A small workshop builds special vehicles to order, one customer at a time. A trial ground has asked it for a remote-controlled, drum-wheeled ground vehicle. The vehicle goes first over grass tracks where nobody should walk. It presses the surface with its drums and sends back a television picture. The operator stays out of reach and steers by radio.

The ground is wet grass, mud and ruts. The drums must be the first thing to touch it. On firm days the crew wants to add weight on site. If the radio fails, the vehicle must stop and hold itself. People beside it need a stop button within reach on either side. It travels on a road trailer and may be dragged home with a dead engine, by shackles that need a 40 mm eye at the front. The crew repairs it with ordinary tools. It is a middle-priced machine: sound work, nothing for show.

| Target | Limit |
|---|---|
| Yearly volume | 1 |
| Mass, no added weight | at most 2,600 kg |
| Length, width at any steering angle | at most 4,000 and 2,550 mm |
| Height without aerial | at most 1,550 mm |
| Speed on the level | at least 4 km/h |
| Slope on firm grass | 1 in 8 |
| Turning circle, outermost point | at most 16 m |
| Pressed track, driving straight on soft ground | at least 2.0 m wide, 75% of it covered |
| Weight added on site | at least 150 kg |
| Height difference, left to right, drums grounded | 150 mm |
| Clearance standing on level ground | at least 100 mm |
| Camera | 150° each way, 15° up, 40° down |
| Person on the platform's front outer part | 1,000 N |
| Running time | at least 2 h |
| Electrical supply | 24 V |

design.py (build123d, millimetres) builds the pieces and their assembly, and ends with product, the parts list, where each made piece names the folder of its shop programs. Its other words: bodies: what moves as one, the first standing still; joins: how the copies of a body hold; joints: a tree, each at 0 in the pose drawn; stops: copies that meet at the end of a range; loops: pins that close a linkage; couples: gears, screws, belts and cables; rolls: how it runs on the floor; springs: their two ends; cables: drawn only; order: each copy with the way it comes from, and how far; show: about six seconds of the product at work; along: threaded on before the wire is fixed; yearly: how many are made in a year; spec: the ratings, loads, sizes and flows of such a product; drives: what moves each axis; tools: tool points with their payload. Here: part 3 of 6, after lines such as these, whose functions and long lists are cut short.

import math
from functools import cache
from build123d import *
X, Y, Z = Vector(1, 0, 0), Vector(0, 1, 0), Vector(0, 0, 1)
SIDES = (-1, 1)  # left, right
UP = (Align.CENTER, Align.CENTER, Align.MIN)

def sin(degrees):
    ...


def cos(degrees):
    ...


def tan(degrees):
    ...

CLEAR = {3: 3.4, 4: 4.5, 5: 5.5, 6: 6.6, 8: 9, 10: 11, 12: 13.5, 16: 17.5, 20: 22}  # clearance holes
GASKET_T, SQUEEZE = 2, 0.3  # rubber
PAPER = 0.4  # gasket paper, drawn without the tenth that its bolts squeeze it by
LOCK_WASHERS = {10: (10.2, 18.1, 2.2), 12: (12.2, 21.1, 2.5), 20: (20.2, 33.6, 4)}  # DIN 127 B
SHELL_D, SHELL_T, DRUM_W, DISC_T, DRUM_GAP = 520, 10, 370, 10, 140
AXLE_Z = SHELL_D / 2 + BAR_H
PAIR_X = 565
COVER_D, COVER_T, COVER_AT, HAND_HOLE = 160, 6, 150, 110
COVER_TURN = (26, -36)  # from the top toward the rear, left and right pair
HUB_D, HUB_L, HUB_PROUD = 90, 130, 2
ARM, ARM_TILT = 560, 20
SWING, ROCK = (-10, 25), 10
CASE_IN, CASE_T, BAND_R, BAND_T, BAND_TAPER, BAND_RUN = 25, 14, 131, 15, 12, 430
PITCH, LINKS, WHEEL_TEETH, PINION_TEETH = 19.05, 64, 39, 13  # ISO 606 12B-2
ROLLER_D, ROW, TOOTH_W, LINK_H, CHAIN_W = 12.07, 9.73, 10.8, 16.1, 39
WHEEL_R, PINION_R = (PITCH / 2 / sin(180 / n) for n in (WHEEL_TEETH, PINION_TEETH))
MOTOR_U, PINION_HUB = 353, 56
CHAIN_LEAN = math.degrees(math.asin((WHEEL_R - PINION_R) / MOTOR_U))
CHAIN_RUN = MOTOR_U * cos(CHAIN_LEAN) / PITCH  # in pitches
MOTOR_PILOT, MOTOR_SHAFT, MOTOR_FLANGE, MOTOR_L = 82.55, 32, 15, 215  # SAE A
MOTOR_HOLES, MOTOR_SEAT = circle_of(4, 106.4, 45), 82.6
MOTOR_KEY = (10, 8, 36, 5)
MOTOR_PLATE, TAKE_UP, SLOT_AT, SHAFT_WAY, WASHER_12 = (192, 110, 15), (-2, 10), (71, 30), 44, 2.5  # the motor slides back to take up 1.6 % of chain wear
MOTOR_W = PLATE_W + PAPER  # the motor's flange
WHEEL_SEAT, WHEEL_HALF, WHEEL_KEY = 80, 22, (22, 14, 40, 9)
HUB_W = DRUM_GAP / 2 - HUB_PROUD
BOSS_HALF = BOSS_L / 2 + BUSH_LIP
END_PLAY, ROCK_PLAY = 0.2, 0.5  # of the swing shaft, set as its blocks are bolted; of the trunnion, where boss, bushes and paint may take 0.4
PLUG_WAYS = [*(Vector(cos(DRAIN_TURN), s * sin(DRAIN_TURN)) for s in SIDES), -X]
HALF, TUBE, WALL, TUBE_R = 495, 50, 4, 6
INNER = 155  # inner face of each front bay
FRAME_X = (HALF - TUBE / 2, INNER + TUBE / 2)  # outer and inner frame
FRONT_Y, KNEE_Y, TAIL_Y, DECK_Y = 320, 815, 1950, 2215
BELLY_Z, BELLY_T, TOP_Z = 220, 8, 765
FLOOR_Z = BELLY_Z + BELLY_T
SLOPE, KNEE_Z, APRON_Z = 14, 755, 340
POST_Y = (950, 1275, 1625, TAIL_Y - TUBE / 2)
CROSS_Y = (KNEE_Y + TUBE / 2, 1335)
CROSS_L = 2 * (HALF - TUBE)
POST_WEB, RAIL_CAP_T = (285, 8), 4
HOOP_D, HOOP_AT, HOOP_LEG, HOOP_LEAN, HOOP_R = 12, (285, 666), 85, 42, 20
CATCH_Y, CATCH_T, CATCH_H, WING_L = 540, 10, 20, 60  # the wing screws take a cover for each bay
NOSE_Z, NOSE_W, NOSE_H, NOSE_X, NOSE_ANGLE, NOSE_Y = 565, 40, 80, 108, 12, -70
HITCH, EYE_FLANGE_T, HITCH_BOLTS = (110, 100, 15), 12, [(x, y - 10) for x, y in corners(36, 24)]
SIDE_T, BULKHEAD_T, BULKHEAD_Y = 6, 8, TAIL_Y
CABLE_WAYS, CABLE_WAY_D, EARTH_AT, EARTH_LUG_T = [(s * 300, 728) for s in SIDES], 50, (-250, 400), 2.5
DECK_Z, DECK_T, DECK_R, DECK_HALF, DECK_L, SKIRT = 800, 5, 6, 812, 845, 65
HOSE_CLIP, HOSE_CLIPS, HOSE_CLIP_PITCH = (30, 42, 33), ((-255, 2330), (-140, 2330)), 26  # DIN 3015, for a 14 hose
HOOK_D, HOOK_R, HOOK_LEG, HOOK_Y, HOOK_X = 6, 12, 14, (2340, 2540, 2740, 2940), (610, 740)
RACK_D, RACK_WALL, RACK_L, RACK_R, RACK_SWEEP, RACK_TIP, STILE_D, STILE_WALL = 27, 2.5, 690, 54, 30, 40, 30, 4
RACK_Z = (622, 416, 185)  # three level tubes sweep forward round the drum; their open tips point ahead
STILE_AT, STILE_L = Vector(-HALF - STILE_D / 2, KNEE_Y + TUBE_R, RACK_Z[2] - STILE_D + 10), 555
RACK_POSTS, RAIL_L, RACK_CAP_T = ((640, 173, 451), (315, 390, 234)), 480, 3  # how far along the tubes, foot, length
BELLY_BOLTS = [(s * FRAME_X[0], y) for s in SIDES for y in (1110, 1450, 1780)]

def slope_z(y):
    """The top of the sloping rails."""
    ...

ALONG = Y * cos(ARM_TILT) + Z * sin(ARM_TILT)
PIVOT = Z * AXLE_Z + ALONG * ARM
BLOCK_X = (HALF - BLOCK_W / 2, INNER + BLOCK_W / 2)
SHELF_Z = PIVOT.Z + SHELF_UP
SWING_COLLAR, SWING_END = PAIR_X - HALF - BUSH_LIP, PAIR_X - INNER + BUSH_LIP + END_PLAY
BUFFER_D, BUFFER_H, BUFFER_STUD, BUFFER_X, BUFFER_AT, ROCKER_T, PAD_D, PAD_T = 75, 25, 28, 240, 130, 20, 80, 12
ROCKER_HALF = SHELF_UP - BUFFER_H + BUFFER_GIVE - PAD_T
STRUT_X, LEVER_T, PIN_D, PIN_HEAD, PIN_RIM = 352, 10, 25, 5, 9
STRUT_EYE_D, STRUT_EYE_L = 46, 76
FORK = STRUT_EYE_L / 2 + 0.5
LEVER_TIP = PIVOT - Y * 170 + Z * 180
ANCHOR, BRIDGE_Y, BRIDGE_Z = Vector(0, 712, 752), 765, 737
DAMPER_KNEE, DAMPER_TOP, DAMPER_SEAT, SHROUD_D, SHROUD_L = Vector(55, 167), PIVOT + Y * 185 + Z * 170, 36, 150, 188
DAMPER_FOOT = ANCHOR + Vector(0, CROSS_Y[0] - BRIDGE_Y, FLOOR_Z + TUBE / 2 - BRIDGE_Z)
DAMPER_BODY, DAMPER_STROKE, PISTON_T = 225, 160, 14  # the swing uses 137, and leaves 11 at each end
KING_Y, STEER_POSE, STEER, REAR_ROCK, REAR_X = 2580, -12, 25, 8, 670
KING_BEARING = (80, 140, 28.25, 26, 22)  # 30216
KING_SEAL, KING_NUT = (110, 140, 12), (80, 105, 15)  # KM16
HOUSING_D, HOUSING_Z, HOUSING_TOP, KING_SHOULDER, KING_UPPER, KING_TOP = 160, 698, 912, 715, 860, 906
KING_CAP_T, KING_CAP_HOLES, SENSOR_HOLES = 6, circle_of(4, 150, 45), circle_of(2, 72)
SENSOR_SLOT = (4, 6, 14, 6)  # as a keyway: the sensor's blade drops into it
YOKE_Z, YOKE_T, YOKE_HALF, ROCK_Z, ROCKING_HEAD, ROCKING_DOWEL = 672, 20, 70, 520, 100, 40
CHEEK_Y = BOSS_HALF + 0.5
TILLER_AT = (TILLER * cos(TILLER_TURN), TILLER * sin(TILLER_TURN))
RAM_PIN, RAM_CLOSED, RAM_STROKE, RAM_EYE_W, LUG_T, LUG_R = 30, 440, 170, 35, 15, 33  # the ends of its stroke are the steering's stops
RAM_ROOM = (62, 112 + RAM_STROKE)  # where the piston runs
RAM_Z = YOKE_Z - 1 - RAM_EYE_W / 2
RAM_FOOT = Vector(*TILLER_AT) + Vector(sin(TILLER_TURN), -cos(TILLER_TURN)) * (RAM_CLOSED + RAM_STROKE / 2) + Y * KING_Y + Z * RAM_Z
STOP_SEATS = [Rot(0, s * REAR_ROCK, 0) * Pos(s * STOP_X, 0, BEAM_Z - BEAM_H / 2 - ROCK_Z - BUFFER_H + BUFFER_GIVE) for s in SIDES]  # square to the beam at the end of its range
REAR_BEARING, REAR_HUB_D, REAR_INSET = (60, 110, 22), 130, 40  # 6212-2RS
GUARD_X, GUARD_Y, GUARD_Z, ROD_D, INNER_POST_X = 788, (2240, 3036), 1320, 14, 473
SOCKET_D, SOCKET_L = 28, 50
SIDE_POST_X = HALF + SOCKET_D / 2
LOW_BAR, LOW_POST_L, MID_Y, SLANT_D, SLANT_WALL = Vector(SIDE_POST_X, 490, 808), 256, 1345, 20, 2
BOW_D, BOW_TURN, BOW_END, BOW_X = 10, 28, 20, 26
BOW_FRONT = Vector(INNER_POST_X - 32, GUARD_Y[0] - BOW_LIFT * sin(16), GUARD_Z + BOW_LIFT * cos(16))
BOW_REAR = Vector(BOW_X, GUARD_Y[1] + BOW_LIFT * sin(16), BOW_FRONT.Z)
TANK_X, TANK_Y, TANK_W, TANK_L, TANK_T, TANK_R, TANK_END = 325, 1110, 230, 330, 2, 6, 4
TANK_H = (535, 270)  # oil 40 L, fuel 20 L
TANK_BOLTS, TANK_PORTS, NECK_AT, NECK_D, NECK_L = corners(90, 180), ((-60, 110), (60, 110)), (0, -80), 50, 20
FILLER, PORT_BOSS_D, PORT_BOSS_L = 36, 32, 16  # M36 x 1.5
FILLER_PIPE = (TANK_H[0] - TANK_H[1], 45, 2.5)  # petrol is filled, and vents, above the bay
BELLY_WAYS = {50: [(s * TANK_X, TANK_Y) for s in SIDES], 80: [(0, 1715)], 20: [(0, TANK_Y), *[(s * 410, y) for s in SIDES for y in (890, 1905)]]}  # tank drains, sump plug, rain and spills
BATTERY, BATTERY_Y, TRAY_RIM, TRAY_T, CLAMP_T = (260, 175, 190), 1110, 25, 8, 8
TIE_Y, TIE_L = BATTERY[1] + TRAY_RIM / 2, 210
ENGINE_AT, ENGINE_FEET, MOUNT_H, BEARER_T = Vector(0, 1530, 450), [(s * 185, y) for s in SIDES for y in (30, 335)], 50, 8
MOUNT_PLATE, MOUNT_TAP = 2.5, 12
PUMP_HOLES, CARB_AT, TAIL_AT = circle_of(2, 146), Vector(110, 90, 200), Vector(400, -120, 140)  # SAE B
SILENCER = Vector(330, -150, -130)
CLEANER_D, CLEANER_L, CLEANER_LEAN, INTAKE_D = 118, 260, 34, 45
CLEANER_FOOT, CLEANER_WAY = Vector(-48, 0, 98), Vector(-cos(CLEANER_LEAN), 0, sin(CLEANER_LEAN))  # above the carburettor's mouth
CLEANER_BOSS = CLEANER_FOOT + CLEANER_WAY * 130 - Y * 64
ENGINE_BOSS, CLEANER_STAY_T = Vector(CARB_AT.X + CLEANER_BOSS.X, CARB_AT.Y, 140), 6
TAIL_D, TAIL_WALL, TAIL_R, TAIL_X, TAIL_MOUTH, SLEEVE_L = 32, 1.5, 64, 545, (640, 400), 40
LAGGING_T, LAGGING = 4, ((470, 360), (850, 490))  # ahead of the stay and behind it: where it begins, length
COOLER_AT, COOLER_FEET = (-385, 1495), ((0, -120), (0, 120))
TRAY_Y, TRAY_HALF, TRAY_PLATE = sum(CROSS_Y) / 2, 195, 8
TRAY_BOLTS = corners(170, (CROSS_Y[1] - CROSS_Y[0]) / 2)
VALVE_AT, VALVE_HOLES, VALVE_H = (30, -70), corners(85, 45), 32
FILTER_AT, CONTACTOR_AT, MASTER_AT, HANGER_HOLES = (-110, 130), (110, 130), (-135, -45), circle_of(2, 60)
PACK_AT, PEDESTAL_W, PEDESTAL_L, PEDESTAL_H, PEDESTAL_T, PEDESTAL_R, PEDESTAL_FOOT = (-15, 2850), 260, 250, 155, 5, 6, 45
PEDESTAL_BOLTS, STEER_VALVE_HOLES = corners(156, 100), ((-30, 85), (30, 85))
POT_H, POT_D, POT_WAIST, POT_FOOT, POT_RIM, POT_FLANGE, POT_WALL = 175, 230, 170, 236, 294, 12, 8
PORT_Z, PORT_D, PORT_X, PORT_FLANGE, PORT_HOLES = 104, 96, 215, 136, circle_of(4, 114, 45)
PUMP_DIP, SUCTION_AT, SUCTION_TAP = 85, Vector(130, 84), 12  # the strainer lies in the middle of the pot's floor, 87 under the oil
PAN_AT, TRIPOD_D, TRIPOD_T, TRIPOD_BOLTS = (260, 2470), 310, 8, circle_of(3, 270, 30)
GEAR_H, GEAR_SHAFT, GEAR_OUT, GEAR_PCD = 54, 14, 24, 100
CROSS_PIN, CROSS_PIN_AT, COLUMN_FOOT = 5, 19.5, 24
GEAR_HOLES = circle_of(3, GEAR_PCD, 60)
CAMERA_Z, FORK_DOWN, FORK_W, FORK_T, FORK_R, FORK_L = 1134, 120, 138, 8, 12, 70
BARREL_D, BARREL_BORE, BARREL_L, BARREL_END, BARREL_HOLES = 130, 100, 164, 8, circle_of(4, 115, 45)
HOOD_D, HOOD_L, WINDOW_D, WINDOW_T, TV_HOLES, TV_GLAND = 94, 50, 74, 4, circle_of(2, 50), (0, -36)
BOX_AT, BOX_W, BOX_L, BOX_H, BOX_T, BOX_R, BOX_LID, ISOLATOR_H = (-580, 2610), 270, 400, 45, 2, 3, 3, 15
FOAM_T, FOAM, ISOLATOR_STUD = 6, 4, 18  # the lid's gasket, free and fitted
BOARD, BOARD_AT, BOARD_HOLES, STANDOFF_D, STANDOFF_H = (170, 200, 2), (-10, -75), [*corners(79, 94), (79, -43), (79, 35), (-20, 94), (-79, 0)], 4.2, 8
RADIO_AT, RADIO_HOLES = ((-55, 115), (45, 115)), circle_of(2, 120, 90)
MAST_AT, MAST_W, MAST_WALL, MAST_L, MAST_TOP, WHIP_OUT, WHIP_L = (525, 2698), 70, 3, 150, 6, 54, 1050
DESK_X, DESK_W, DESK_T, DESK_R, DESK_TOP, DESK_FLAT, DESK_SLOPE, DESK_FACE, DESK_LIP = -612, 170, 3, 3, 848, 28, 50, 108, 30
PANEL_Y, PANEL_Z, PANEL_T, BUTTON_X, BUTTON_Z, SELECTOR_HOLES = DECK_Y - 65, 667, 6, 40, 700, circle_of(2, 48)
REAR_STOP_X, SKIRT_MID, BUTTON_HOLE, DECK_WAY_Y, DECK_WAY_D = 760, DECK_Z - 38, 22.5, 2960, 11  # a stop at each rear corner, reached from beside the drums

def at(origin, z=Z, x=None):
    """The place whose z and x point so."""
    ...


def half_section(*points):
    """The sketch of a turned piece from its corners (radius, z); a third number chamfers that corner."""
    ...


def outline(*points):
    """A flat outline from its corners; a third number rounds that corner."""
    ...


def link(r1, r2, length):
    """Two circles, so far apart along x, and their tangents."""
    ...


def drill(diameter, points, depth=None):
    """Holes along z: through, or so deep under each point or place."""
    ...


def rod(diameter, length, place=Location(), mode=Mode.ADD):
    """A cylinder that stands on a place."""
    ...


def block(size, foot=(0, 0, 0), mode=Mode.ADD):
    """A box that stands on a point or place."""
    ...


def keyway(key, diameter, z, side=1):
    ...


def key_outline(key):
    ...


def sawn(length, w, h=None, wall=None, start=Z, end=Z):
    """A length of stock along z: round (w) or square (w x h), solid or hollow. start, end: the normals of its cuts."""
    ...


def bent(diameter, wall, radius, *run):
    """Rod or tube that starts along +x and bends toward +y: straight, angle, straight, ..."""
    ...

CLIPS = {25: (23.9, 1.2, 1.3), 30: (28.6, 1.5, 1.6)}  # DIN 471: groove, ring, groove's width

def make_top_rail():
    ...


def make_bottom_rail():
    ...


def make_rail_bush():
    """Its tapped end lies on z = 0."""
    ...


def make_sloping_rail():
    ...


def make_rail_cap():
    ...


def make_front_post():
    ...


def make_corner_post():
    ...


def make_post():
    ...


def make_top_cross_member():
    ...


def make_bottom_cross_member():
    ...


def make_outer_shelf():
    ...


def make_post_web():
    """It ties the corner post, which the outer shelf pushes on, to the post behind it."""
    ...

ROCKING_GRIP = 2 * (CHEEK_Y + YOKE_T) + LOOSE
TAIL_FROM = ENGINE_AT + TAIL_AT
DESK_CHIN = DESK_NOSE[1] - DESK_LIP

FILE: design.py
def make_button_panel():
    with BuildPart() as panel:
        block((DESK_W, DESK_CHIN - PANEL_Z, PANEL_T), (0, (DESK_CHIN + PANEL_Z) / 2, 0))
        drill(BUTTON_HOLE, [(s * BUTTON_X, BUTTON_Z) for s in SIDES])
    return panel.part


# ---------------------------------------------------------------- bought: screws

HEXAGON = {4: (7, 2.8, 3.2), 5: (8, 3.5, 4.7), 6: (10, 4, 5.2), 8: (13, 5.3, 6.8), 10: (16, 6.4, 8.4), 12: (18, 7.5, 10.8), 16: (24, 10, 14.8), 20: (30, 12.5, 18)}  # flats, head, nut


def hexagon(flats, height, z=0):
    with BuildSketch(Plane.XY.offset(z)) as flat:
        RegularPolygon(flats / 2, 6, major_radius=False)
    extrude(flat.sketch, amount=height)


@cache
def bolt(thread, length):
    """ISO 4017."""
    flats, head, _ = HEXAGON[thread]
    with BuildPart() as screw:
        hexagon(flats, head)
        revolve(half_section((0, -length), (thread / 2, -length, 0.6), (thread / 2, 0), (0, 0)))
    return screw.part


@cache
def cap_screw(thread, length):
    """ISO 4762."""
    head, key = {3: (5.5, 2.5), 4: (7, 3), 5: (8.5, 4), 6: (10, 5)}[thread]
    with BuildPart() as screw:
        revolve(half_section((0, -length), (thread / 2, -length, 0.4), (thread / 2, 0), (head / 2, 0), (head / 2, thread, 0.3), (0, thread)))
        with BuildSketch(Plane.XY.offset(thread)):
            RegularPolygon(key / 2, 6, major_radius=False)
        extrude(amount=-0.55 * thread, mode=Mode.SUBTRACT)
    return screw.part


def set_screw(thread, length):
    """ISO 4026."""
    with BuildPart() as screw:
        revolve(half_section((0, -length), (thread / 2, -length, 0.6), (thread / 2, 0), (0, 0)))
        with BuildSketch():
            RegularPolygon(thread / 4, 6, major_radius=False)
        extrude(amount=-0.6 * thread, mode=Mode.SUBTRACT)
    return screw.part


def nut(thread, flats=None, height=None):
    """ISO 4032, unless its sizes are given."""
    with BuildPart() as part:
        hexagon(flats or HEXAGON[thread][0], height or HEXAGON[thread][2])
        Hole(thread / 2)
    return part.part


def lock_nut(thread):
    """ISO 7040."""
    flats, _, height = HEXAGON[thread]
    with BuildPart() as part:
        hexagon(flats, height)
        rod(flats - 1, 1.15 * thread)
        Hole(thread / 2)
    return part.part


def lock_washer(thread):
    """Pressed flat."""
    bore, outside, thick = LOCK_WASHERS[thread]
    with BuildPart() as washer:
        rod(outside, thick)
        Hole(bore / 2)
        block((outside / 2, 0.8, thick), (outside / 2, 0, 0), Mode.SUBTRACT)
    return washer.part


def make_plate_washer():
    """ISO 7089."""
    with BuildPart() as washer:
        rod(24, WASHER_12)
        Hole(6.5)
    return washer.part


def make_grease_nipple():
    with BuildPart() as nipple:
        revolve(half_section((0, -5.5), (3, -5.5, 0.6), (3, 3), (2.45, 4.4), (2.45, 5.8), (3.25, 6.8), (3.25, 7.9), (1.6, 10.5), (1, 10.5), (1, 10), (0, 10)))
        with BuildSketch():
            RegularPolygon(3.5, 6, major_radius=False, rotation=30)
        extrude(amount=3)
        with Locations((0, 0, 9.6)):
            Sphere(0.9)
        drill(2.5, [(0, 0, 3)], 8.5)
    return nipple.part


def wing_screw(thread, length, span):
    """DIN 316."""
    wing = [(0.8 * thread, 1), (span / 2, 1.2 * thread, 0.6 * thread), (0.4 * span, span / 2 - 1, 0.6 * thread), (0.6 * thread, 1.1 * thread)]
    with BuildPart() as screw:
        revolve(half_section((0, -length), (thread / 2, -length, 0.6), (thread / 2, 0), (thread, 0), (0.8 * thread, 1.2 * thread), (0, 1.2 * thread)))
        extrude(Plane.YZ * outline(*wing, *[(-y, *rest) for y, *rest in wing[::-1]]), amount=2, both=True)
    return screw.part


def make_tie_rod():
    with BuildPart() as part:
        rod(8, TIE_L, Pos(0, 0, -TIE_L))
    return part.part


def dowel(diameter, length):
    """ISO 2338."""
    with BuildPart() as pin:
        revolve(half_section((0, 0), (diameter / 2, 0, diameter / 10), (diameter / 2, length, diameter / 10), (0, length)))
    return pin.part


def parallel_key(key):
    with BuildPart() as part:
        extrude(key_outline(key), amount=key[1])
    return part.part


def circlip(diameter):
    groove, thick, _ = CLIPS[diameter]
    with BuildPart() as ring:
        with BuildSketch():
            with Locations((0, 0.6)):
                Circle(groove / 2 + 2.6)
            with Locations((0, -groove / 2)):
                RectangleRounded(13, 9, 1)
            Circle(groove / 2, mode=Mode.SUBTRACT)
            with Locations((0, -groove / 2)):
                Rectangle(4, 12, mode=Mode.SUBTRACT)
            with Locations(*[(s * 4.2, -groove / 2 - 2) for s in SIDES]):
                Circle(1, mode=Mode.SUBTRACT)
        extrude(amount=thick)
    return ring.part


def make_kingpin_nut():
    bore, outside, height = KING_NUT
    with BuildPart() as part:
        revolve(half_section((bore / 2, 0), (outside / 2, 0, 5), (outside / 2, height, 0.5), (bore / 2, height)))
        with PolarLocations(outside / 2, 4):
            Box(7, 8, 2 * height, mode=Mode.SUBTRACT)
    return part.part


def make_standoff():
    with BuildPart() as part:
        rod(STANDOFF_D, STANDOFF_H)
        Hole(1.5)
    return part.part


def make_gland():
    with BuildPart() as gland:
        revolve(half_section((0, -8), (8, -8), (8, 1), (7.6, 1), (7.6, 5.5), (10.6, 5.5), (10.6, 25, 3), (0, 25)))
        hexagon(19, 3.5)
        Hole(5)
    return gland.part


def grommet(bore, hole, wall):
    """Its groove lies on the wall under z = 0."""
    r, groove = bore / 2, hole / 2
    with BuildPart() as ring:
        revolve(half_section((r, 2), (r, -wall - 2), (groove + 1, -wall - 2, 0.8), (groove + 1, -wall), (groove, -wall), (groove, 0), (groove + 2, 0), (groove + 2, 2, 0.8)))
    return ring.part


def make_earth_lug():
    """Its barrel points along +x."""
    with BuildPart() as terminal:
        extrude(link(8.5, 6, 20), amount=EARTH_LUG_T, dir=Z)
        rod(11, 16, at((16, 0, 5.5), X))
        Hole(4.2)
    return terminal.part


def make_drain_plug():
    with BuildPart() as plug:
        revolve(half_section((0, -10), (8, -10, 0.6), (8, 0), (0, 0)))
        with BuildSketch():
            RegularPolygon(4, 6, major_radius=False)
        extrude(amount=-5, mode=Mode.SUBTRACT)
    return plug.part


def make_breather():
    with BuildPart() as plug:
        revolve(half_section((2, -10), (8, -10, 0.6), (8, 0), (7, 0), (7, 8), (10, 8), (10, 16, 2), (0, 16), (0, 12), (2, 12)))
        hexagon(19, 6)
        drill(4, [(0, 0, 6)], 6)
    return plug.part


# ---------------------------------------------------------------- bought: bearings, seals, chain drive

def taper_cup(bore, outside, width, cone, cup):
    """Its back lies on z = 0."""
    with BuildPart() as ring:
        revolve(half_section((outside / 2 - 10.5, 0), (outside / 2, 0, 1.5), (outside / 2, cup), (outside / 2 - 10.5 + cup * tan(16), cup)))
    return ring.part


def taper_cone(bore, outside, width, cone, cup):
    """With its caged rollers; its back lies at z = width."""
    race = lambda z: outside / 2 - 10.55 + z * tan(16)
    rib = bore / 2 + 11
    with BuildPart() as ring:
        revolve(half_section((bore / 2, width - cone), (rib - 4, width - cone), (rib - 4, 4), (race(4), 4), (race(cup - 1), cup - 1), (rib, cup + 1), (rib, width), (bore / 2, width, 2)))
    return ring.part


def ball_ring(bore, outside, width, inner):
    """The balls and seals are drawn with the outer ring."""
    rim, lip = bore / 2 + 0.16 * (outside - bore), outside / 2 - 0.15 * (outside - bore)
    track = [(rim, 0.25 * width), (rim - 0.1 * width, 0.4 * width), (rim - 0.1 * width, 0.6 * width), (rim, 0.75 * width)]
    with BuildPart() as ring:
        if inner:
            revolve(half_section((bore / 2, 0, 0.3), (rim, 0), *track, (rim, width), (bore / 2, width, 0.3)))
        else:
            balls = [(r + 0.05, z) for r, z in [(rim, width - 0.4), *track[::-1], (rim, 0.4)]]
            revolve(half_section((lip, 0.4), (lip, 0), (outside / 2, 0, 0.3), (outside / 2, width, 0.3), (lip, width), (lip, width - 0.4), *balls))
    return ring.part


def shaft_seal(bore, outside, width):
    """The air side lies on z = 0, with the dust lip; the sprung lip faces the oil."""
    r, big = bore / 2 + 0.02, outside / 2
    with BuildPart() as seal:
        revolve(half_section((r, 0.5), (r + 2, 0), (big, 0, 0.6), (big, width, 0.6), (big - 2.5, width), (big - 2.5, 3), (r + 3.5, 3), (r + 3.5, 0.9 * width), (r + 2, 0.9 * width), (r, 0.7 * width), (r + 1.5, 2.5), (r, 1.2)))
    return seal.part


def sprocket(teeth, radius, hub, half, bore, key, sides=(1,)):
    """Duplex; a tooth gap and the keyway point along +x."""
    seat, tip = ROLLER_D / 2 + 0.1, radius + 0.22 * PITCH
    with BuildPart() as wheel:
        with BuildSketch(mode=Mode.PRIVATE) as gap:
            with BuildLine():
                flank = (radius - seat * cos(65), seat * sin(65))
                ThreePointArc(flank, (radius - seat, 0), (flank[0], -flank[1]))
                Polyline((flank[0], -flank[1]), (tip + 1, -9.2 * tip / radius), (tip + 1, 9.2 * tip / radius), flank)
            make_face()
        with BuildSketch(*[Plane.XY.offset(s * ROW - TOOTH_W / 2) for s in SIDES]):
            Circle(tip)
            with PolarLocations(0, teeth):
                add(gap.sketch, mode=Mode.SUBTRACT)
        extrude(amount=TOOTH_W)
        Cylinder(hub / 2, 2 * half)
        Hole(bore / 2)
        top = bore / 2 + key[1] - key[3] + 0.3
        for s in sides:
            block((top, key[0], 2 * half), (s * top / 2, 0, -half), Mode.SUBTRACT)
    return wheel.part


def make_chain_wheel():
    return sprocket(WHEEL_TEETH, WHEEL_R, 120, WHEEL_HALF, WHEEL_SEAT, WHEEL_KEY, SIDES)


def make_chain_pinion():
    with BuildPart() as pinion:
        add(sprocket(PINION_TEETH, PINION_R, PINION_HUB, 20, MOTOR_SHAFT, MOTOR_KEY))
        drill(6, [at(X * PINION_HUB / 2, X)], PINION_HUB / 2)
    return pinion.part


def chain_pins():
    """The pins step by one pitch, clockwise from the top of the chain wheel."""
    wrap, pins = PINION_TEETH * (0.5 - CHAIN_LEAN / 180), []
    for s in range(LINKS):
        if s < CHAIN_RUN:
            pins.append(Vector(s * PITCH, WHEEL_R).rotate(Axis.Z, -CHAIN_LEAN))
        elif s < CHAIN_RUN + wrap:
            pins.append(X * MOTOR_U + (Y * PINION_R).rotate(Axis.Z, -CHAIN_LEAN - (s - CHAIN_RUN) * 360 / PINION_TEETH))
        elif s < 2 * CHAIN_RUN + wrap:
            pins.append(Vector((2 * CHAIN_RUN + wrap - s) * PITCH, -WHEEL_R).rotate(Axis.Z, CHAIN_LEAN))
        else:
            pins.append((Y * WHEEL_R).rotate(Axis.Z, -CHAIN_LEAN + (LINKS - s) * 360 / WHEEL_TEETH))
    return pins


def make_roller_chain():
    pins, inside = chain_pins(), ROW + TOOTH_W / 2 + 0.45
    with BuildPart() as chain:
        with BuildSketch(mode=Mode.PRIVATE) as plates:
            with Locations(*[Location((p + q) / 2, (0, 0, math.degrees(math.atan2(q.Y - p.Y, q.X - p.X)))) for p, q in zip(pins, pins[1:] + pins[:1])]):
                Rectangle(PITCH, 0.75 * LINK_H)
            with Locations(*pins):
                Circle(LINK_H / 2)
        for low, high in ((-CHAIN_W / 2, -inside), (inside - 2 * ROW, 2 * ROW - inside), (inside, CHAIN_W / 2)):
            extrude(Pos(0, 0, low) * plates.sketch, amount=high - low, dir=Z)
        with Locations(*pins):
            Cylinder(ROLLER_D / 2, 2 * inside + 1)
    return chain.part


# ---------------------------------------------------------------- bought: drives and engine

MOTOR_PORTS, SMALL_PORTS = [(62, 0, 155), (62, 0, 185)], [(55, 0, 84), (55, 0, 112)]  # the loop; case drain and brake release


def make_drive_motor():
    """The flange stands on z = 0; behind it the brake, the gerotor and the ports."""
    with BuildPart() as motor:
        with BuildSketch():
            RectangleRounded(100, 100, 12)
        extrude(amount=MOTOR_FLANGE)
        revolve(half_section((0, -7), (MOTOR_PILOT / 2, -7, 1), (MOTOR_PILOT / 2, 0), (38, 1), (38, 55), (55, 70), (55, 125, 3), (46, 125), (46, MOTOR_L, 6), (0, MOTOR_L)))
        block((24, 40, 66), (50, 0, 137))
        drill(21, [at(port, X) for port in MOTOR_PORTS], 14)  # G1/2
        drill(13.2, [at(port, X) for port in SMALL_PORTS], 12)  # G1/4
        drill(CLEAR[12], [(x, y, MOTOR_FLANGE) for x, y in MOTOR_HOLES], MOTOR_FLANGE)
        drill(28, [(x, y, MOTOR_L) for x, y in MOTOR_HOLES], MOTOR_L - MOTOR_FLANGE)
        drill(MOTOR_SHAFT + 0.1, [at(-Z * 7, -Z)], 67)
    return motor.part


def make_drive_motor_shaft():
    with BuildPart() as shaft:
        revolve(half_section((0, -MOTOR_W - 20), (MOTOR_SHAFT / 2, -MOTOR_W - 20, 1), (MOTOR_SHAFT / 2, 60), (0, 60)))
        keyway(MOTOR_KEY, MOTOR_SHAFT, -MOTOR_W)
    return shaft.part


def damper_end(shroud):
    """An eye at the origin with its long sleeve, the spring's seat, and one half of the shroud that hides the spring."""
    rim, under, mouth = shroud / 2, DAMPER_SEAT - 6, DAMPER_SEAT + SHROUD_L
    revolve(half_section((0, 17), (12, 17), (12, under), (rim, under, 4), (rim, mouth), (rim - 1, mouth), (rim - 1, DAMPER_SEAT), (0, DAMPER_SEAT)))
    revolve(half_section((58, DAMPER_SEAT), (73, DAMPER_SEAT), (73, DAMPER_SEAT + 76), (58, DAMPER_SEAT + 76)))
    with Locations(at((0, 0, 0), X)):
        Cylinder(20, 34)
        Cylinder(17, STRUT_EYE_L)
        Hole(PIN_D / 2)


def make_damper_body():
    gland = DAMPER_SEAT + DAMPER_STROKE + PISTON_T
    with BuildPart() as body:
        damper_end(SHROUD_D)
        revolve(half_section((22, DAMPER_SEAT), (25, DAMPER_SEAT), (25, DAMPER_BODY, 2), (10.05, DAMPER_BODY), (10.05, gland), (22, gland)))
    return body.part


def make_damper_rod():
    piston = DAMPER_BODY - PISTON_T
    with BuildPart() as part:
        damper_end(SHROUD_D + 4)
        revolve(half_section((0, DAMPER_SEAT), (10, DAMPER_SEAT), (10, piston), (21.95, piston), (21.95, DAMPER_BODY), (0, DAMPER_BODY)))
    return part.part


def make_buffer():
    with BuildPart() as buffer:
        revolve(half_section((0, -BUFFER_STUD), (6, -BUFFER_STUD, 0.6), (6, 0), (BUFFER_D / 2, 0), (BUFFER_D / 2, BUFFER_H), (0, BUFFER_H)))
    return buffer.part


def ram_eye(z, way):
    block((RAM_EYE_W, 48, 34), at((0, 0, z), way * Z))
    with Locations(at((0, 0, z), X)):
        Cylinder(30, RAM_EYE_W)
        Hole(RAM_PIN / 2 + 0.05)


def make_steering_ram():
    front = RAM_CLOSED - 46
    with BuildPart() as barrel:
        revolve(half_section((0, 34), (37.5, 34, 2), (37.5, front, 2), (17.55, front), (17.55, RAM_ROOM[1]), (31.5, RAM_ROOM[1]), (31.5, RAM_ROOM[0]), (0, RAM_ROOM[0])))
        ram_eye(0, 1)
        for z in RAM_ROOM:
            rod(25, 14, at((0, 33.5, z), Y))
            drill(16.7, [at((0, 47.5, z), Y)], 12)  # G3/8
    return barrel.part


def make_steering_ram_rod():
    """The eye lies at the origin."""
    with BuildPart() as part:
        revolve(half_section((0, 62 - RAM_CLOSED), (31.45, 62 - RAM_CLOSED), (31.45, 112 - RAM_CLOSED), (17.5, 112 - RAM_CLOSED), (17.5, -32), (0, -32)))
        ram_eye(0, -1)
    return part.part


def make_engine():
    """The pump's face lies at the origin; the crankshaft runs along y."""
    foot = FLOOR_Z + MOUNT_H - ENGINE_AT.Z
    with BuildPart() as engine:
        revolve(at((0, 0, 0), Y) * half_section((0, 0), (95, 0, 4), (130, 40), (130, 70), (0, 70)), Axis.Y)  # flywheel housing
        with BuildSketch(Plane.XZ.offset(-60)):
            with Locations((0, -40)):
                RectangleRounded(240, 300, 45)
        extrude(amount=-250)  # crankcase and sump
        rod(24, 8, at(Vector(*BELLY_WAYS[80][0], ENGINE_AT.Z - 190) - ENGINE_AT, -Z))  # its drain plug
        revolve(at((0, 0, 0), Y) * half_section((0, 305), (150, 305), (150, 375, 20), (60, 375), (60, 362), (0, 362)), Axis.Y)  # fan cowl
        fins = [p for z in range(130, 280, 20) for p in ((52, z), (74, z), (74, z + 8), (52, z + 8))]
        for s, y in zip(SIDES, (165, 205)):
            revolve(at((0, y, 0), s * X) * half_section((0, 100), (52, 100), *fins, (52, 290), (0, 290)), Axis((0, y, 0), X))
            with BuildSketch(at((s * 285, y, 0), s * X)):
                RectangleRounded(140, 130, 25)
            extrude(amount=60)  # head and rocker cover
            rod(30, 120, at((s * 305, y, 5)))
            rod(36, 330, at((0, y, 125), s * X))  # inlet pipe
        block((70, 150, 70), (CARB_AT.X - 20, 140, 95))
        block((70, 80, 60), (CARB_AT.X, CARB_AT.Y, 110))  # carburettor
        rod(INTAKE_D, CARB_AT.Z - 160, at(CARB_AT, -Z))
        rod(30, 60, at(ENGINE_BOSS, -Z))
        drill(10, [ENGINE_BOSS], 20)
        rod(125, 150, at((-70, 215, 165), Y))  # alternator
        rod(80, 170, at((-140, 60, -95), Y))  # starter
        rod(90, 290, at((205, 280, 55)))
        block((150, 90, 60), (140, 290, 50))
        revolve(Pos(205, 280, 0) * half_section((0, 340), (95, 340, 5), (95, 380, 8), (0, 380)), Axis((205, 280, 0), Z))  # cooling air intake
        rod(110, 240, at(SILENCER, Y))
        rod(44, 145, at((320, 80, SILENCER.Z), Y))
        rod(36, 80, at((320, 200, SILENCER.Z)))
        rod(40, TAIL_AT.Z - SILENCER.Z + 25, at((SILENCER.X, TAIL_AT.Y, SILENCER.Z)))
        rod(TAIL_D, TAIL_AT.X - SILENCER.X, at(TAIL_AT, -X))
        for _, y in ENGINE_FEET[:2]:
            block((420, 50, BEARER_T), (0, y, foot))
            block((120, 44, 70), (0, y, foot + 2))
        drill(CLEAR[10], [(x, y, foot + BEARER_T) for x, y in ENGINE_FEET], BEARER_T)
        drill(101.7, [at((0, 0, 0), -Y)], 10)
        drill(22.3, [at((0, 0, 0), -Y)], 46)
        drill(12, [at((x, 0, z), -Y) for x, z in PUMP_HOLES], 26)
    return engine.part


def make_drive_pump():
    """Its flange stands on z = 0; y is up."""
    with BuildPart() as pump:
        with BuildSketch():
            SlotCenterToCenter(146, 32)
            Circle(60)
        extrude(amount=14)
        revolve(half_section((0, -42), (11.1, -42, 1), (11.1, -9), (50.8, -9, 1), (50.8, 0), (0, 0)))
        with BuildSketch(Plane.XY.offset(14)):
            RectangleRounded(112, 140, 25)
        extrude(amount=120)
        rod(80, 24, Pos(0, 0, 134))  # charge pump
        block((70, 40, 70), (0, 85, 40))
        rod(36, 150, at((-75, 90, 75), X))  # the two proportional solenoids
        drill(CLEAR[12], [(x, y, 14) for x, y in PUMP_HOLES], 14)
    return pump.part


def make_air_cleaner():
    """The socket's mouth lies at the origin."""
    way, r = CLEANER_WAY, CLEANER_D / 2
    with BuildPart() as cleaner:
        revolve(at(CLEANER_FOOT, way, Y) * half_section((0, -58), (24, -58), (24, -12), (r - 4, 0, 6), (r - 4, CLEANER_L - 22), (r + 2, CLEANER_L - 22), (r + 2, CLEANER_L, 5), (0, CLEANER_L + 4)), Axis(CLEANER_FOOT, way))
        rod(INTAKE_D, 75)
        rod(14, 110, at(CLEANER_FOOT + way * (CLEANER_L - 50), Vector(-0.95, 0, -0.3), Y) * Pos(0, 0, 20))  # breather stub
        rod(26, 30, at(CLEANER_BOSS, Y))
        drill(10, [at(CLEANER_BOSS, -Y)], 20)
        drill(INTAKE_D - 3, [at((0, 0, 0), -Z)], 30)
    return cleaner.part


def sleeve_clamp(diameter):
    """It lies over the butt of two pipes at z = 0."""
    with BuildPart() as clamp:
        Cylinder(diameter / 2 + 1.5, SLEEVE_L)
        block((14, 22, SLEEVE_L), (diameter / 2 + 7, 0, -SLEEVE_L / 2))
        Hole(diameter / 2 - 0.02)
    return clamp.part


def lagging(length):
    return sawn(length, TAIL_D + 2 * LAGGING_T, wall=LAGGING_T)


def make_mount_plate():
    with BuildPart() as plate:
        revolve(half_section((5, 0), (25, 0), (25, MOUNT_PLATE), (8, MOUNT_PLATE), (8, MOUNT_TAP + 2), (0, MOUNT_TAP + 2), (0, MOUNT_TAP), (5, MOUNT_TAP)))
    return plate.part


def make_mount_rubber():
    end = [(0, MOUNT_TAP + 2), (8, MOUNT_TAP + 2), (8, MOUNT_PLATE), (25, MOUNT_PLATE)]
    with BuildPart() as mount:
        revolve(half_section(*end, *[(r, MOUNT_H - z) for r, z in end[::-1]]))
    return mount.part


def make_oil_cooler():
    with BuildPart() as cooler:
        block((50, 270, 4))
        block((50, 200, 280))
        with Locations((0, 0, 140)), Locations(*[(s * 25, 0, z) for s in SIDES for z in range(-100, 101, 25)]):
            Box(10, 180, 15, mode=Mode.SUBTRACT)
        for s in SIDES:
            rod(24, 20, Pos(0, s * 70, 280))
        revolve(at((20, 0, 140), X) * half_section((90, 0), (96, 0), (96, 45), (90, 45)), Axis((0, 0, 140), X))  # the fan's shroud and motor
        rod(70, 60, at((20, 0, 140), X))
        drill(CLEAR[8], COOLER_FEET)
    return cooler.part


def make_valve_block():
    with BuildPart() as valve:
        block((200, 120, VALVE_H))
        rod(30, 60, at((100, -22, 18), X))  # the brake valve's solenoid
        rod(12, 30, at((100, 22, 18), X))  # the bypass valve and its knob, for towing
        rod(30, 12, at((130, 22, 18), X))
        rod(28, 50, at((-100, -36, 18), -X))  # the hand pump that frees the brakes
        drill(CLEAR[8], VALVE_HOLES)
    return valve.part


def make_oil_filter():
    """It hangs under z = 0."""
    with BuildPart() as part:
        block((90, 70, 45), (0, 0, -45))
        revolve(half_section((0, -185), (46, -185, 12), (46, -45), (0, -45)))
        drill(6, HANGER_HOLES, 12)
    return part.part


def make_main_contactor():
    with BuildPart() as part:
        block((90, 60, 70), (0, 0, -70))
        for s in SIDES:
            rod(10, 15, Pos(s * 22, 0, -85))
        drill(6, HANGER_HOLES, 12)
    return part.part


def make_master_switch():
    """It hangs under z = 0, with its key above the shelf."""
    with BuildPart() as part:
        block((80, 56, 50), (0, 0, -50))
        for s in SIDES:
            rod(10, 18, Pos(s * 20, 0, -68))
        rod(24, 22)
        block((6, 24, 22), (0, 0, 22))
        drill(6, HANGER_HOLES, 12)
    return part.part


def make_battery():
    with BuildPart() as battery:
        with BuildSketch():
            RectangleRounded(*BATTERY[:2], 8)
        extrude(amount=BATTERY[2])
        with Locations(*[(s * 100, 0, BATTERY[2]) for s in SIDES]):
            Cone(9.5, 8.5, 18, align=UP)
    return battery.part


def make_filler_cap():
    with BuildPart() as cap:
        revolve(half_section((0, -10), (18, -10, 1), (18, 0), (28, 0), (28, 12, 3), (0, 14)))
        with PolarLocations(30, 8):
            Cylinder(4, 40, mode=Mode.SUBTRACT)
    return cap.part


def make_dipstick_cap():
    with BuildPart() as cap:
        add(make_filler_cap())
        rod(5, 200, Pos(0, 0, -200))
    return cap.part

def dip_tube(length):
    with BuildPart() as tube:
        revolve(half_section((0, -length), (6.5, -length), (6.5, -PORT_BOSS_L), (8, -PORT_BOSS_L), (8, 0), (6.5, 1), (6.5, 26, 1), (0, 26)))
        hexagon(22, 7)
        Hole(5)
    return tube.part


def make_hose_clip():
    """Both halves; the hose lies along x."""
    with BuildPart() as clip:
        block(HOSE_CLIP)
        drill(14, [at(Z * HOSE_CLIP[2] / 2, X)])
        drill(CLEAR[6], [(0, s * HOSE_CLIP_PITCH / 2) for s in SIDES])
    return clip.part


def make_sight_glass():
    with BuildPart() as glass:
        rod(20, 10, Pos(0, 0, -10))
        hexagon(27, 8)
        drill(16, [(0, 0, 8)], 3)
    return glass.part


def make_steering_pump():
    """The flange stands on z = 0, the gear pump dips into the pot; y is up."""
    with BuildPart() as unit:
        revolve(half_section((0, -PUMP_DIP), (34, -PUMP_DIP, 4), (34, 0), (PORT_FLANGE / 2, 0), (PORT_FLANGE / 2, 12), (44, 12), (44, 44), (82, 52, 4), (82, 128, 12), (30, 128), (30, 136, 3), (0, 136)))
        block((60, 34, 50), (0, 92, 62))  # terminals and starting relay
        block((44, 60, 26), (0, 70, 16))  # manifold with the relief valve
        drill(CLEAR[8], [(x, y, 12) for x, y in PORT_HOLES], 12)
        drill(16, [at(-Z * PUMP_DIP, -Z)], SUCTION_TAP + 2)  # M16 x 1.5, the inlet
    return unit.part


def make_suction_pipe():
    """It leaves the pump's inlet along +x; y is down."""
    radius, strainer = 30, 20
    with BuildPart() as pipe:
        add(bent(15, 1.5, radius, SUCTION_AT.X - radius, 90, SUCTION_AT.Y - radius - strainer + 1))
        with Locations(at((0, 0, 0), X)):
            Cylinder(11, 8, align=UP)
        rod(16, SUCTION_TAP, at((0, 0, 0), -X))
        rod(44, strainer, at(SUCTION_AT, -Y))
        drill(12, [at(X * 8, X)], SUCTION_TAP + 8)
        drill(41, [at(SUCTION_AT - Y * 1.5, Y)], strainer - 3)
        drill(12, [at(SUCTION_AT - Y * 2, Y)], strainer)
    return pipe.part


def make_steering_valve():
    """It hangs on z = 0; y is up."""
    with BuildPart() as valve:
        block((90, 70, 80))
        with Locations(at((0, 0, 50), X)):
            Cylinder(22, 210)
        drill(8, [at((x, 0, 0), -Z) for x, _ in STEER_VALVE_HOLES], 14)
    return valve.part


def make_steering_sensor():
    with BuildPart() as sensor:
        revolve(half_section((3.05, 0), (43, 0), (43, 4), (28, 4), (28, 32, 4), (0, 32), (0, 12), (3.05, 12)))
        drill(CLEAR[5], SENSOR_HOLES)
    return sensor.part


def make_steering_sensor_shaft():
    drop = HOUSING_TOP + PAPER + KING_CAP_T - KING_TOP + SENSOR_SLOT[3] - 1
    with BuildPart() as shaft:
        revolve(half_section((0, -drop), (3, -drop, 0.5), (3, 12), (0, 12)))
        for s in SIDES:
            block((6, 2, SENSOR_SLOT[3] + 1), (0, s * (SENSOR_SLOT[0] / 2 + 0.98), -drop), Mode.SUBTRACT)  # the blade
    return shaft.part


def make_gearmotor():
    """Either face bolts down; the shaft leaves by z = GEAR_H, the motor lies along +x."""
    with BuildPart() as case:
        with BuildSketch():
            Circle(42)
            with PolarLocations(42, 3, 60):
                SlotCenterToCenter(16, 16)
        extrude(amount=GEAR_H)
        rod(52, 125, at((15, 0, GEAR_H / 2), X) * Pos(-8, 0, 0))
        drill(CLEAR[6], GEAR_HOLES)
        drill(GEAR_SHAFT + 0.1, [(0, 0, GEAR_H)], 40)
    return case.part


def make_gearmotor_shaft():
    with BuildPart() as shaft:
        revolve(half_section((0, GEAR_H - 40), (GEAR_SHAFT / 2 - 0.01, GEAR_H - 40), (GEAR_SHAFT / 2 - 0.01, GEAR_H + GEAR_OUT + 2, 0.5), (0, GEAR_H + GEAR_OUT + 2)))
        drill(CROSS_PIN, [at(Z * (GEAR_H + CROSS_PIN_AT), X)])
    return shaft.part


# ---------------------------------------------------------------- bought: camera, radio, controls

def make_tv_camera():
    """Its back stands on z = 0."""
    with BuildPart() as camera:
        block((66, 44, 130))
        revolve(half_section((0, 130), (20, 130), (20, 145), (28, 145), (28, 192, 2), (23, 192), (23, 188), (0, 190)))
        drill(5, [at((x, y, 0), -Z) for x, y in TV_HOLES], 10)
    return camera.part


def make_window():
    with BuildPart() as glass:
        rod(WINDOW_D, WINDOW_T)
    return glass.part


def radio_module(height):
    with BuildPart() as module:
        block((70, 132, 2))
        block((70, 106, height))
        drill(CLEAR[4], RADIO_HOLES)
    return module.part


def make_receiver():
    return radio_module(32)


def make_video_transmitter():
    with BuildPart() as module:
        add(radio_module(32))
        with Locations((0, 0, 32)), GridLocations(10, 0, 6, 1):
            Box(5, 106, 12, mode=Mode.SUBTRACT)
    return module.part


def make_isolator():
    with BuildPart() as mount:
        revolve(half_section((0, -ISOLATOR_STUD), (3, -ISOLATOR_STUD, 0.5), (3, 0), (10, 0), (10, ISOLATOR_H), (3, ISOLATOR_H), (3, ISOLATOR_H + ISOLATOR_STUD, 0.5), (0, ISOLATOR_H + ISOLATOR_STUD)))
    return mount.part


def make_whip_aerial():
    with BuildPart() as whip:
        revolve(half_section((0, -14), (8, -14, 1), (8, 0), (12, 0), (12, 14), (9, 20), (8, 170), (4.5, 178), (2.5, WHIP_L), (0, WHIP_L)))
    return whip.part


def make_selector_switch():
    with BuildPart() as switch:
        revolve(half_section((0, -42), (15, -42, 1), (15, 0), (31, 0), (31, 3, 1), (12, 3), (10, 18, 2), (0, 18)))
        rod(8, 70, at((0, 0, 11), (0.45, 0.75, 0.5)))
        drill(CLEAR[3], SELECTOR_HOLES)
    return switch.part


def push_button(head):
    with BuildPart() as button:
        revolve(half_section((0, -40), (9.5, -40), (9.5, -10), (11, -10), (11, 0), (15, 0), (15, 10, 1), (10, 10), (10, 15), (head / 2, 15), (head / 2, 24, 3), (0, 26)))
    return button.part


def make_stop_button():
    return push_button(40)


def make_start_button():
    return push_button(28)


def make_tarpaulin():
    """Folded and thrown on the lid: each row is y, width, and five heights across."""
    rows = ((-150, 230, (14, 30, 18, 34, 14)), (-80, 264, (50, 44, 84, 60, 40)), (0, 270, (76, 62, 96, 74, 64)), (80, 256, (58, 84, 66, 88, 52)), (150, 220, (16, 34, 26, 38, 16)))
    with BuildPart() as cloth:
        for y, width, heights in rows:
            with BuildSketch(Plane.XZ.offset(-y)):
                with BuildLine():
                    Spline((-width / 2, 0), *[((k - 2) * width / 5, h) for k, h in enumerate(heights)], (width / 2, 0))
                    Line((width / 2, 0), (-width / 2, 0))
                make_face()
        loft()
    return cloth.part


# ---------------------------------------------------------------- places; lists run from left to right, outer before inner

FLIP = Rot(180, 0, 0)
ARMS = [at((s * PAIR_X, 0, AXLE_Z), s * X, ALONG) for s in SIDES]  # x is u, z points outward
CASE_SIDES = [arm * turn for arm in ARMS for turn in (Location(), FLIP)]
AXLES = [arm * Rot(0, 0, 90 - CHAIN_LEAN) for arm in ARMS]
AXLE_ENDS = [axle * turn for axle in AXLES for turn in (Location(), FLIP)]
MOTORS = [arm * Pos(MOTOR_U, 0, MOTOR_W) for arm in ARMS]
ROTORS = [motor * Rot(0, 0, 90 - CHAIN_LEAN - (math.ceil(CHAIN_RUN) - CHAIN_RUN) * 360 / PINION_TEETH) for motor in MOTORS]
CASE_PLUGS = [[arm * at(way * (BAND_R + BAND_T), way, Z) for way in (PLUG_WAYS[1 - i], PLUG_WAYS[i], PLUG_WAYS[2])] for i, arm in enumerate(ARMS)]  # drain, breather, level
TRUNNIONS = [arm * at((0, 0, 0), X, Y) for arm in ARMS]
SWING_SHAFTS = [arm * at((ARM, 0, 0), -Z, X) for arm in ARMS]
DRUM_WAYS = [(s, w) for s in SIDES for w in (s, -s)]
DRUMS = [at((s * PAIR_X + w * DRUM_GAP / 2, 0, AXLE_Z), w * X, -Z) for s, w in DRUM_WAYS]
DRUM_FACES = [at((s * PAIR_X + w * (DRUM_GAP / 2 + DRUM_W), 0, AXLE_Z), w * X, Y * sin(COVER_TURN[s > 0]) + Z * cos(COVER_TURN[s > 0])) for s, w in DRUM_WAYS]
COVERS = [face * Pos(COVER_AT, 0, GASKET_T - SQUEEZE) for face in DRUM_FACES]
STRUT_WAY = (ANCHOR - LEVER_TIP).normalized()
STRUTS = [at(LEVER_TIP + X * s * STRUT_X, STRUT_WAY) for s in SIDES]
DAMPER_WAY = (DAMPER_TOP - DAMPER_FOOT).normalized()
DAMPERS = [at(DAMPER_FOOT + X * s * STRUT_X, DAMPER_WAY) for s in SIDES]
STRUT_PINS = [at(eye + X * s * (STRUT_X + w * (FORK + LEVER_T)), s * w * X) for s in SIDES for eye, w in ((LEVER_TIP, 1), (ANCHOR, 1), (DAMPER_TOP, 1), (DAMPER_FOOT, -1))]
FORK_PLATES = [s * (STRUT_X + w * (FORK + LEVER_T / 2)) - LEVER_T / 2 for s in SIDES for w in (1, -1)]
BLOCKS = [PIVOT + X * s * x for s in SIDES for x in BLOCK_X]
STOP_PADS = [Pos(PIVOT + X * s * BUFFER_X) * Rot(end, 0, 0) * Pos(0, w * BUFFER_AT, ROCKER_HALF) for s in SIDES for w, end in zip(SIDES, SWING[::-1])]
FRAMES = [s * x for s in SIDES for x in FRAME_X]
BAYS = [s * (HALF + INNER) / 2 for s in SIDES]
UPHILL = Y * cos(SLOPE) + Z * sin(SLOPE)
CATCHES = [at((x, CATCH_Y, slope_z(CATCH_Y)), w * X, w * UPHILL) * Pos(0, CATCH_H) for x, w in zip(FRAMES, (-1, 1, 1, -1))]
HOOP_WAY = Z * sin(HOOP_LEAN) - Y * cos(HOOP_LEAN)
NOSE_BEAMS = [at((s * NOSE_X, FRONT_Y, NOSE_Z), (-s * sin(NOSE_ANGLE), -cos(NOSE_ANGLE), 0), (s * cos(NOSE_ANGLE), -sin(NOSE_ANGLE), 0)) for s in SIDES]
EYE_FLANGE = at((0, NOSE_Y - HITCH[2], NOSE_Z), -Y)
EYE_Y = EYE_FLANGE.position.Y - EYE_FLANGE_T
RACK_PLAN = Pos(STILE_AT.X, STILE_AT.Y) * Rot(0, 0, 180 + RACK_SWEEP)
RACKS = [RACK_PLAN * Pos(0, 0, z) for z in RACK_Z]
RACK_UPRIGHTS = [Pos(STILE_AT), *[RACK_PLAN * Pos(along, RACK_D, z) for along, z, _ in RACK_POSTS]]
SIDE_RAILS = [at((-HALF - RACK_D / 2, STILE_AT.Y + STILE_D / 2, z), Y) for z in RACK_Z[:2]]
RACK_CAPS = [*[post * end for post, length in zip(RACK_UPRIGHTS, (STILE_L, *[length for *_, length in RACK_POSTS])) for end in (FLIP, Pos(0, 0, length))],
             *[rail * Pos(0, 0, RAIL_L) for rail in SIDE_RAILS]]
HOOKS = [*[at((s * (DECK_HALF + HOOK_D / 2), y, DECK_Z - 52), X, Z) for s in SIDES for y in HOOK_Y], *[at((x, DECK_Y - HOOK_D / 2, DECK_Z - 52), Y, Z) for x in HOOK_X]]
EARTH = at((EARTH_AT[0], BULKHEAD_Y - BULKHEAD_T, EARTH_AT[1]), -Y)
YOKE = Pos(0, KING_Y, 0) * Rot(0, 0, STEER_POSE)
BOSSES = [*[t * Pos(0, 0, ARM) * Rot(0, 0, turn) for t, turn in zip(TRUNNIONS, (180, 0))], YOKE * at(Z * ROCK_Z, Y, -Z)]
ROCKING_PIN = YOKE * at((0, -CHEEK_Y - YOKE_T, ROCK_Z), -Y)
REAR_STOPS = [YOKE * Pos(0, 0, ROCK_Z) * seat for seat in STOP_SEATS]
ACROSS, ASTERN = X.rotate(Axis.Z, STEER_POSE), Y.rotate(Axis.Z, STEER_POSE)
REAR_DRUMS = [YOKE * at((s * REAR_X + w * DRUM_GAP / 2, 0, AXLE_Z), w * X, -Z) for s, w in DRUM_WAYS]
KING = Pos(0, KING_Y, 0)
SENSOR_Z = HOUSING_TOP + PAPER + KING_CAP_T
KING_RACES = [KING * at(Z * (KING_SHOULDER + KING_BEARING[2]), -Z), KING * at(Z * KING_UPPER)]
RAM_EYE = (YOKE * Pos(*TILLER_AT, RAM_Z)).position
RAM_WAY, RAM_L = (RAM_EYE - RAM_FOOT).normalized(), (RAM_EYE - RAM_FOOT).length
LOW_LUG_Z = RAM_Z - RAM_EYE_W / 2 - 1 - LUG_T
RAM_PINS = [at((eye.X, eye.Y, LOW_LUG_Z), -Z) for eye in (RAM_EYE, RAM_FOOT)]
END_WASHERS = [*[end * Pos(0, 0, HUB_W + HUB_L) for end in AXLE_ENDS], *[t * Pos(0, 0, ARM + BOSS_HALF + ROCK_PLAY) for t in TRUNNIONS], *[shaft * Pos(0, 0, SWING_END) for shaft in SWING_SHAFTS],
               *[drum * Pos(0, 0, DRUM_W - REAR_INSET) for drum in REAR_DRUMS], ROCKING_PIN * at(-Z * ROCKING_GRIP, -Z)]
DECK_POSTS = [(x, GUARD_Y[0]) for x in (-GUARD_X, -INNER_POST_X, INNER_POST_X, GUARD_X)] + [(x, GUARD_Y[1]) for x in (-GUARD_X, 0, GUARD_X)]
SOCKETS = [*[at((x, y, DECK_Z), Z, Y if y > KING_Y else -Y) for x, y in DECK_POSTS], *[at((s * SIDE_POST_X, MID_Y, TOP_Z - SOCKET_L), Z, s * X) for s in SIDES],
           *[at((s * SIDE_POST_X, LOW_BAR.Y, slope_z(LOW_BAR.Y) - SOCKET_L), Z, s * X) for s in SIDES]]
TANKS = [Pos(s * TANK_X, TANK_Y, FLOOR_Z) for s in SIDES]
TANK_TOPS = [tank * Pos(0, 0, 2 * TANK_END + height) for tank, height in zip(TANKS, TANK_H)]
TANK_NECKS = [top * Pos(*NECK_AT, rise) for top, rise in zip(TANK_TOPS, (0, FILLER_PIPE[0]))]
ENGINE = Pos(ENGINE_AT)
PUMP = at(ENGINE_AT, -Y)
MOUNT_SEATS = [at((ENGINE_AT.X + x, ENGINE_AT.Y + y, z), way) for z, way in ((BELLY_Z, -Z), (FLOOR_Z + MOUNT_H + BEARER_T, Z)) for x, y in ENGINE_FEET]
TAIL = at(TAIL_FROM, -Z, X)
VALVE_SHELF = Pos(0, TRAY_Y, TOP_Z)
PEDESTAL = at((*PACK_AT, DECK_Z), -Y)
POT = Pos(*PACK_AT, DECK_Z + PEDESTAL_H)
POT_LID = POT * Pos(0, 0, POT_H + GASKET_T - SQUEEZE)
POT_PORT = POT * at((PORT_X, 0, PORT_Z), X, Y)
STEER_PUMP = POT_PORT * Pos(0, 0, GASKET_T - SQUEEZE)
TRIPOD = Pos(*PAN_AT, 0)
CAMERA = at((*PAN_AT, CAMERA_Z), -Y)
CAMERA_FRONT, CAMERA_BACK = (CAMERA * Rot(0, turn, 0) * Pos(0, 0, BARREL_L / 2 + PAPER) for turn in (0, 180))
GEARMOTORS = [TRIPOD * Pos(0, 0, DECK_Z + TRIPOD_T), CAMERA * at((-FORK_W / 2 - FORK_T - GEAR_H, 0, 0), X, -Z)]
LEG_WAYS = [X.rotate(Axis.Z, turn) for turn in (90, 210, 330)]
BOX = Pos(*BOX_AT, DECK_Z + ISOLATOR_H)
BOX_LID_Z = BOX_H + FOAM
BUTTONS = [at((DESK_X + BUTTON_X, PANEL_Y, BUTTON_Z), -Y), *[at((s * REAR_STOP_X, DECK_Y + DECK_L, SKIRT_MID), Y) for s in SIDES], at((DESK_X - BUTTON_X, PANEL_Y, BUTTON_Z), -Y)]
WHIP = Pos(MAST_AT[0] + WHIP_OUT, MAST_AT[1], DECK_Z + MAST_L + MAST_TOP)


def mirrored(point, s):
    return Vector(s * point.X, point.Y, point.Z)


def bow_place(s):
    chord = (mirrored(BOW_REAR, s) - mirrored(BOW_FRONT, s)).normalized()
    way = chord * cos(BOW_TURN / 2) + Z * sin(BOW_TURN / 2)
    return at(mirrored(BOW_FRONT, s) - way * BOW_END, Z.cross(chord), way)


def on(places, points, z=0, turn=Location()):
    """Each point, at that height, on each place."""
    return [place * Pos(x, y, z) * turn for place in places for x, y in points]


def copies_of(piece, places):
    return [place * piece for place in places]


if __name__ == "__main__":
    assembly = Compound(children=[
        # chassis
        *copies_of(make_bottom_rail(), [at((s * FRAME_X[0], KNEE_Y + TUBE, FLOOR_Z + TUBE / 2), Y) for s in SIDES]),  # Bottom rail
        *copies_of(make_top_rail(), [at((s * FRAME_X[0], KNEE_Y, TOP_Z - TUBE / 2), Y) for s in SIDES]),  # Top rail
        *copies_of(make_corner_post(), [Pos(s * FRAME_X[0], CROSS_Y[0], FLOOR_Z) for s in SIDES]),  # Corner post
        *copies_of(make_post(), [Pos(s * FRAME_X[0], y, FLOOR_Z + TUBE) for s in SIDES for y in POST_Y] + [Pos(s * FRAME_X[1], CROSS_Y[0], FLOOR_Z + TUBE) for s in SIDES]),  # Post
        *copies_of(make_post_web(), [at((s * FRAME_X[0] - POST_WEB[1] / 2, (CROSS_Y[0] + POST_Y[0]) / 2, TOP_Z - TUBE - POST_WEB[0] / 2), X) for s in SIDES]),  # Post web
        at((-CROSS_L / 2, CROSS_Y[0], FLOOR_Z + TUBE / 2), X) * make_bottom_cross_member(),  # Bottom cross member-1
        *copies_of(make_top_cross_member(), [at((-CROSS_L / 2, y, TOP_Z - TUBE / 2), X) for y in CROSS_Y]),  # Top cross member
        *copies_of(make_rail_bush(), [Pos(x, y, FLOOR_Z) for x, y in BELLY_BOLTS] + on([VALVE_SHELF], TRAY_BOLTS, 0, FLIP)),  # Rail bush
        *copies_of(make_sloping_rail(), [at((x, FRONT_Y, slope_z(FRONT_Y) - TUBE / 2 / cos(SLOPE)), UPHILL) for x in FRAMES]),  # Sloping rail
        *copies_of(make_rail_cap(), [at((x, FRONT_Y, slope_z(FRONT_Y) - TUBE / 2 / cos(SLOPE)), -Y) for x in FRAMES]),  # Rail cap
        *copies_of(make_front_post(), [Pos(x, FRONT_Y + TUBE / 2, APRON_Z) for x in FRAMES]),  # Front post
        *copies_of(make_outer_shelf(), [Pos(s * BLOCK_X[0], PIVOT.Y, SHELF_Z) for s in SIDES]),  # Outer shelf
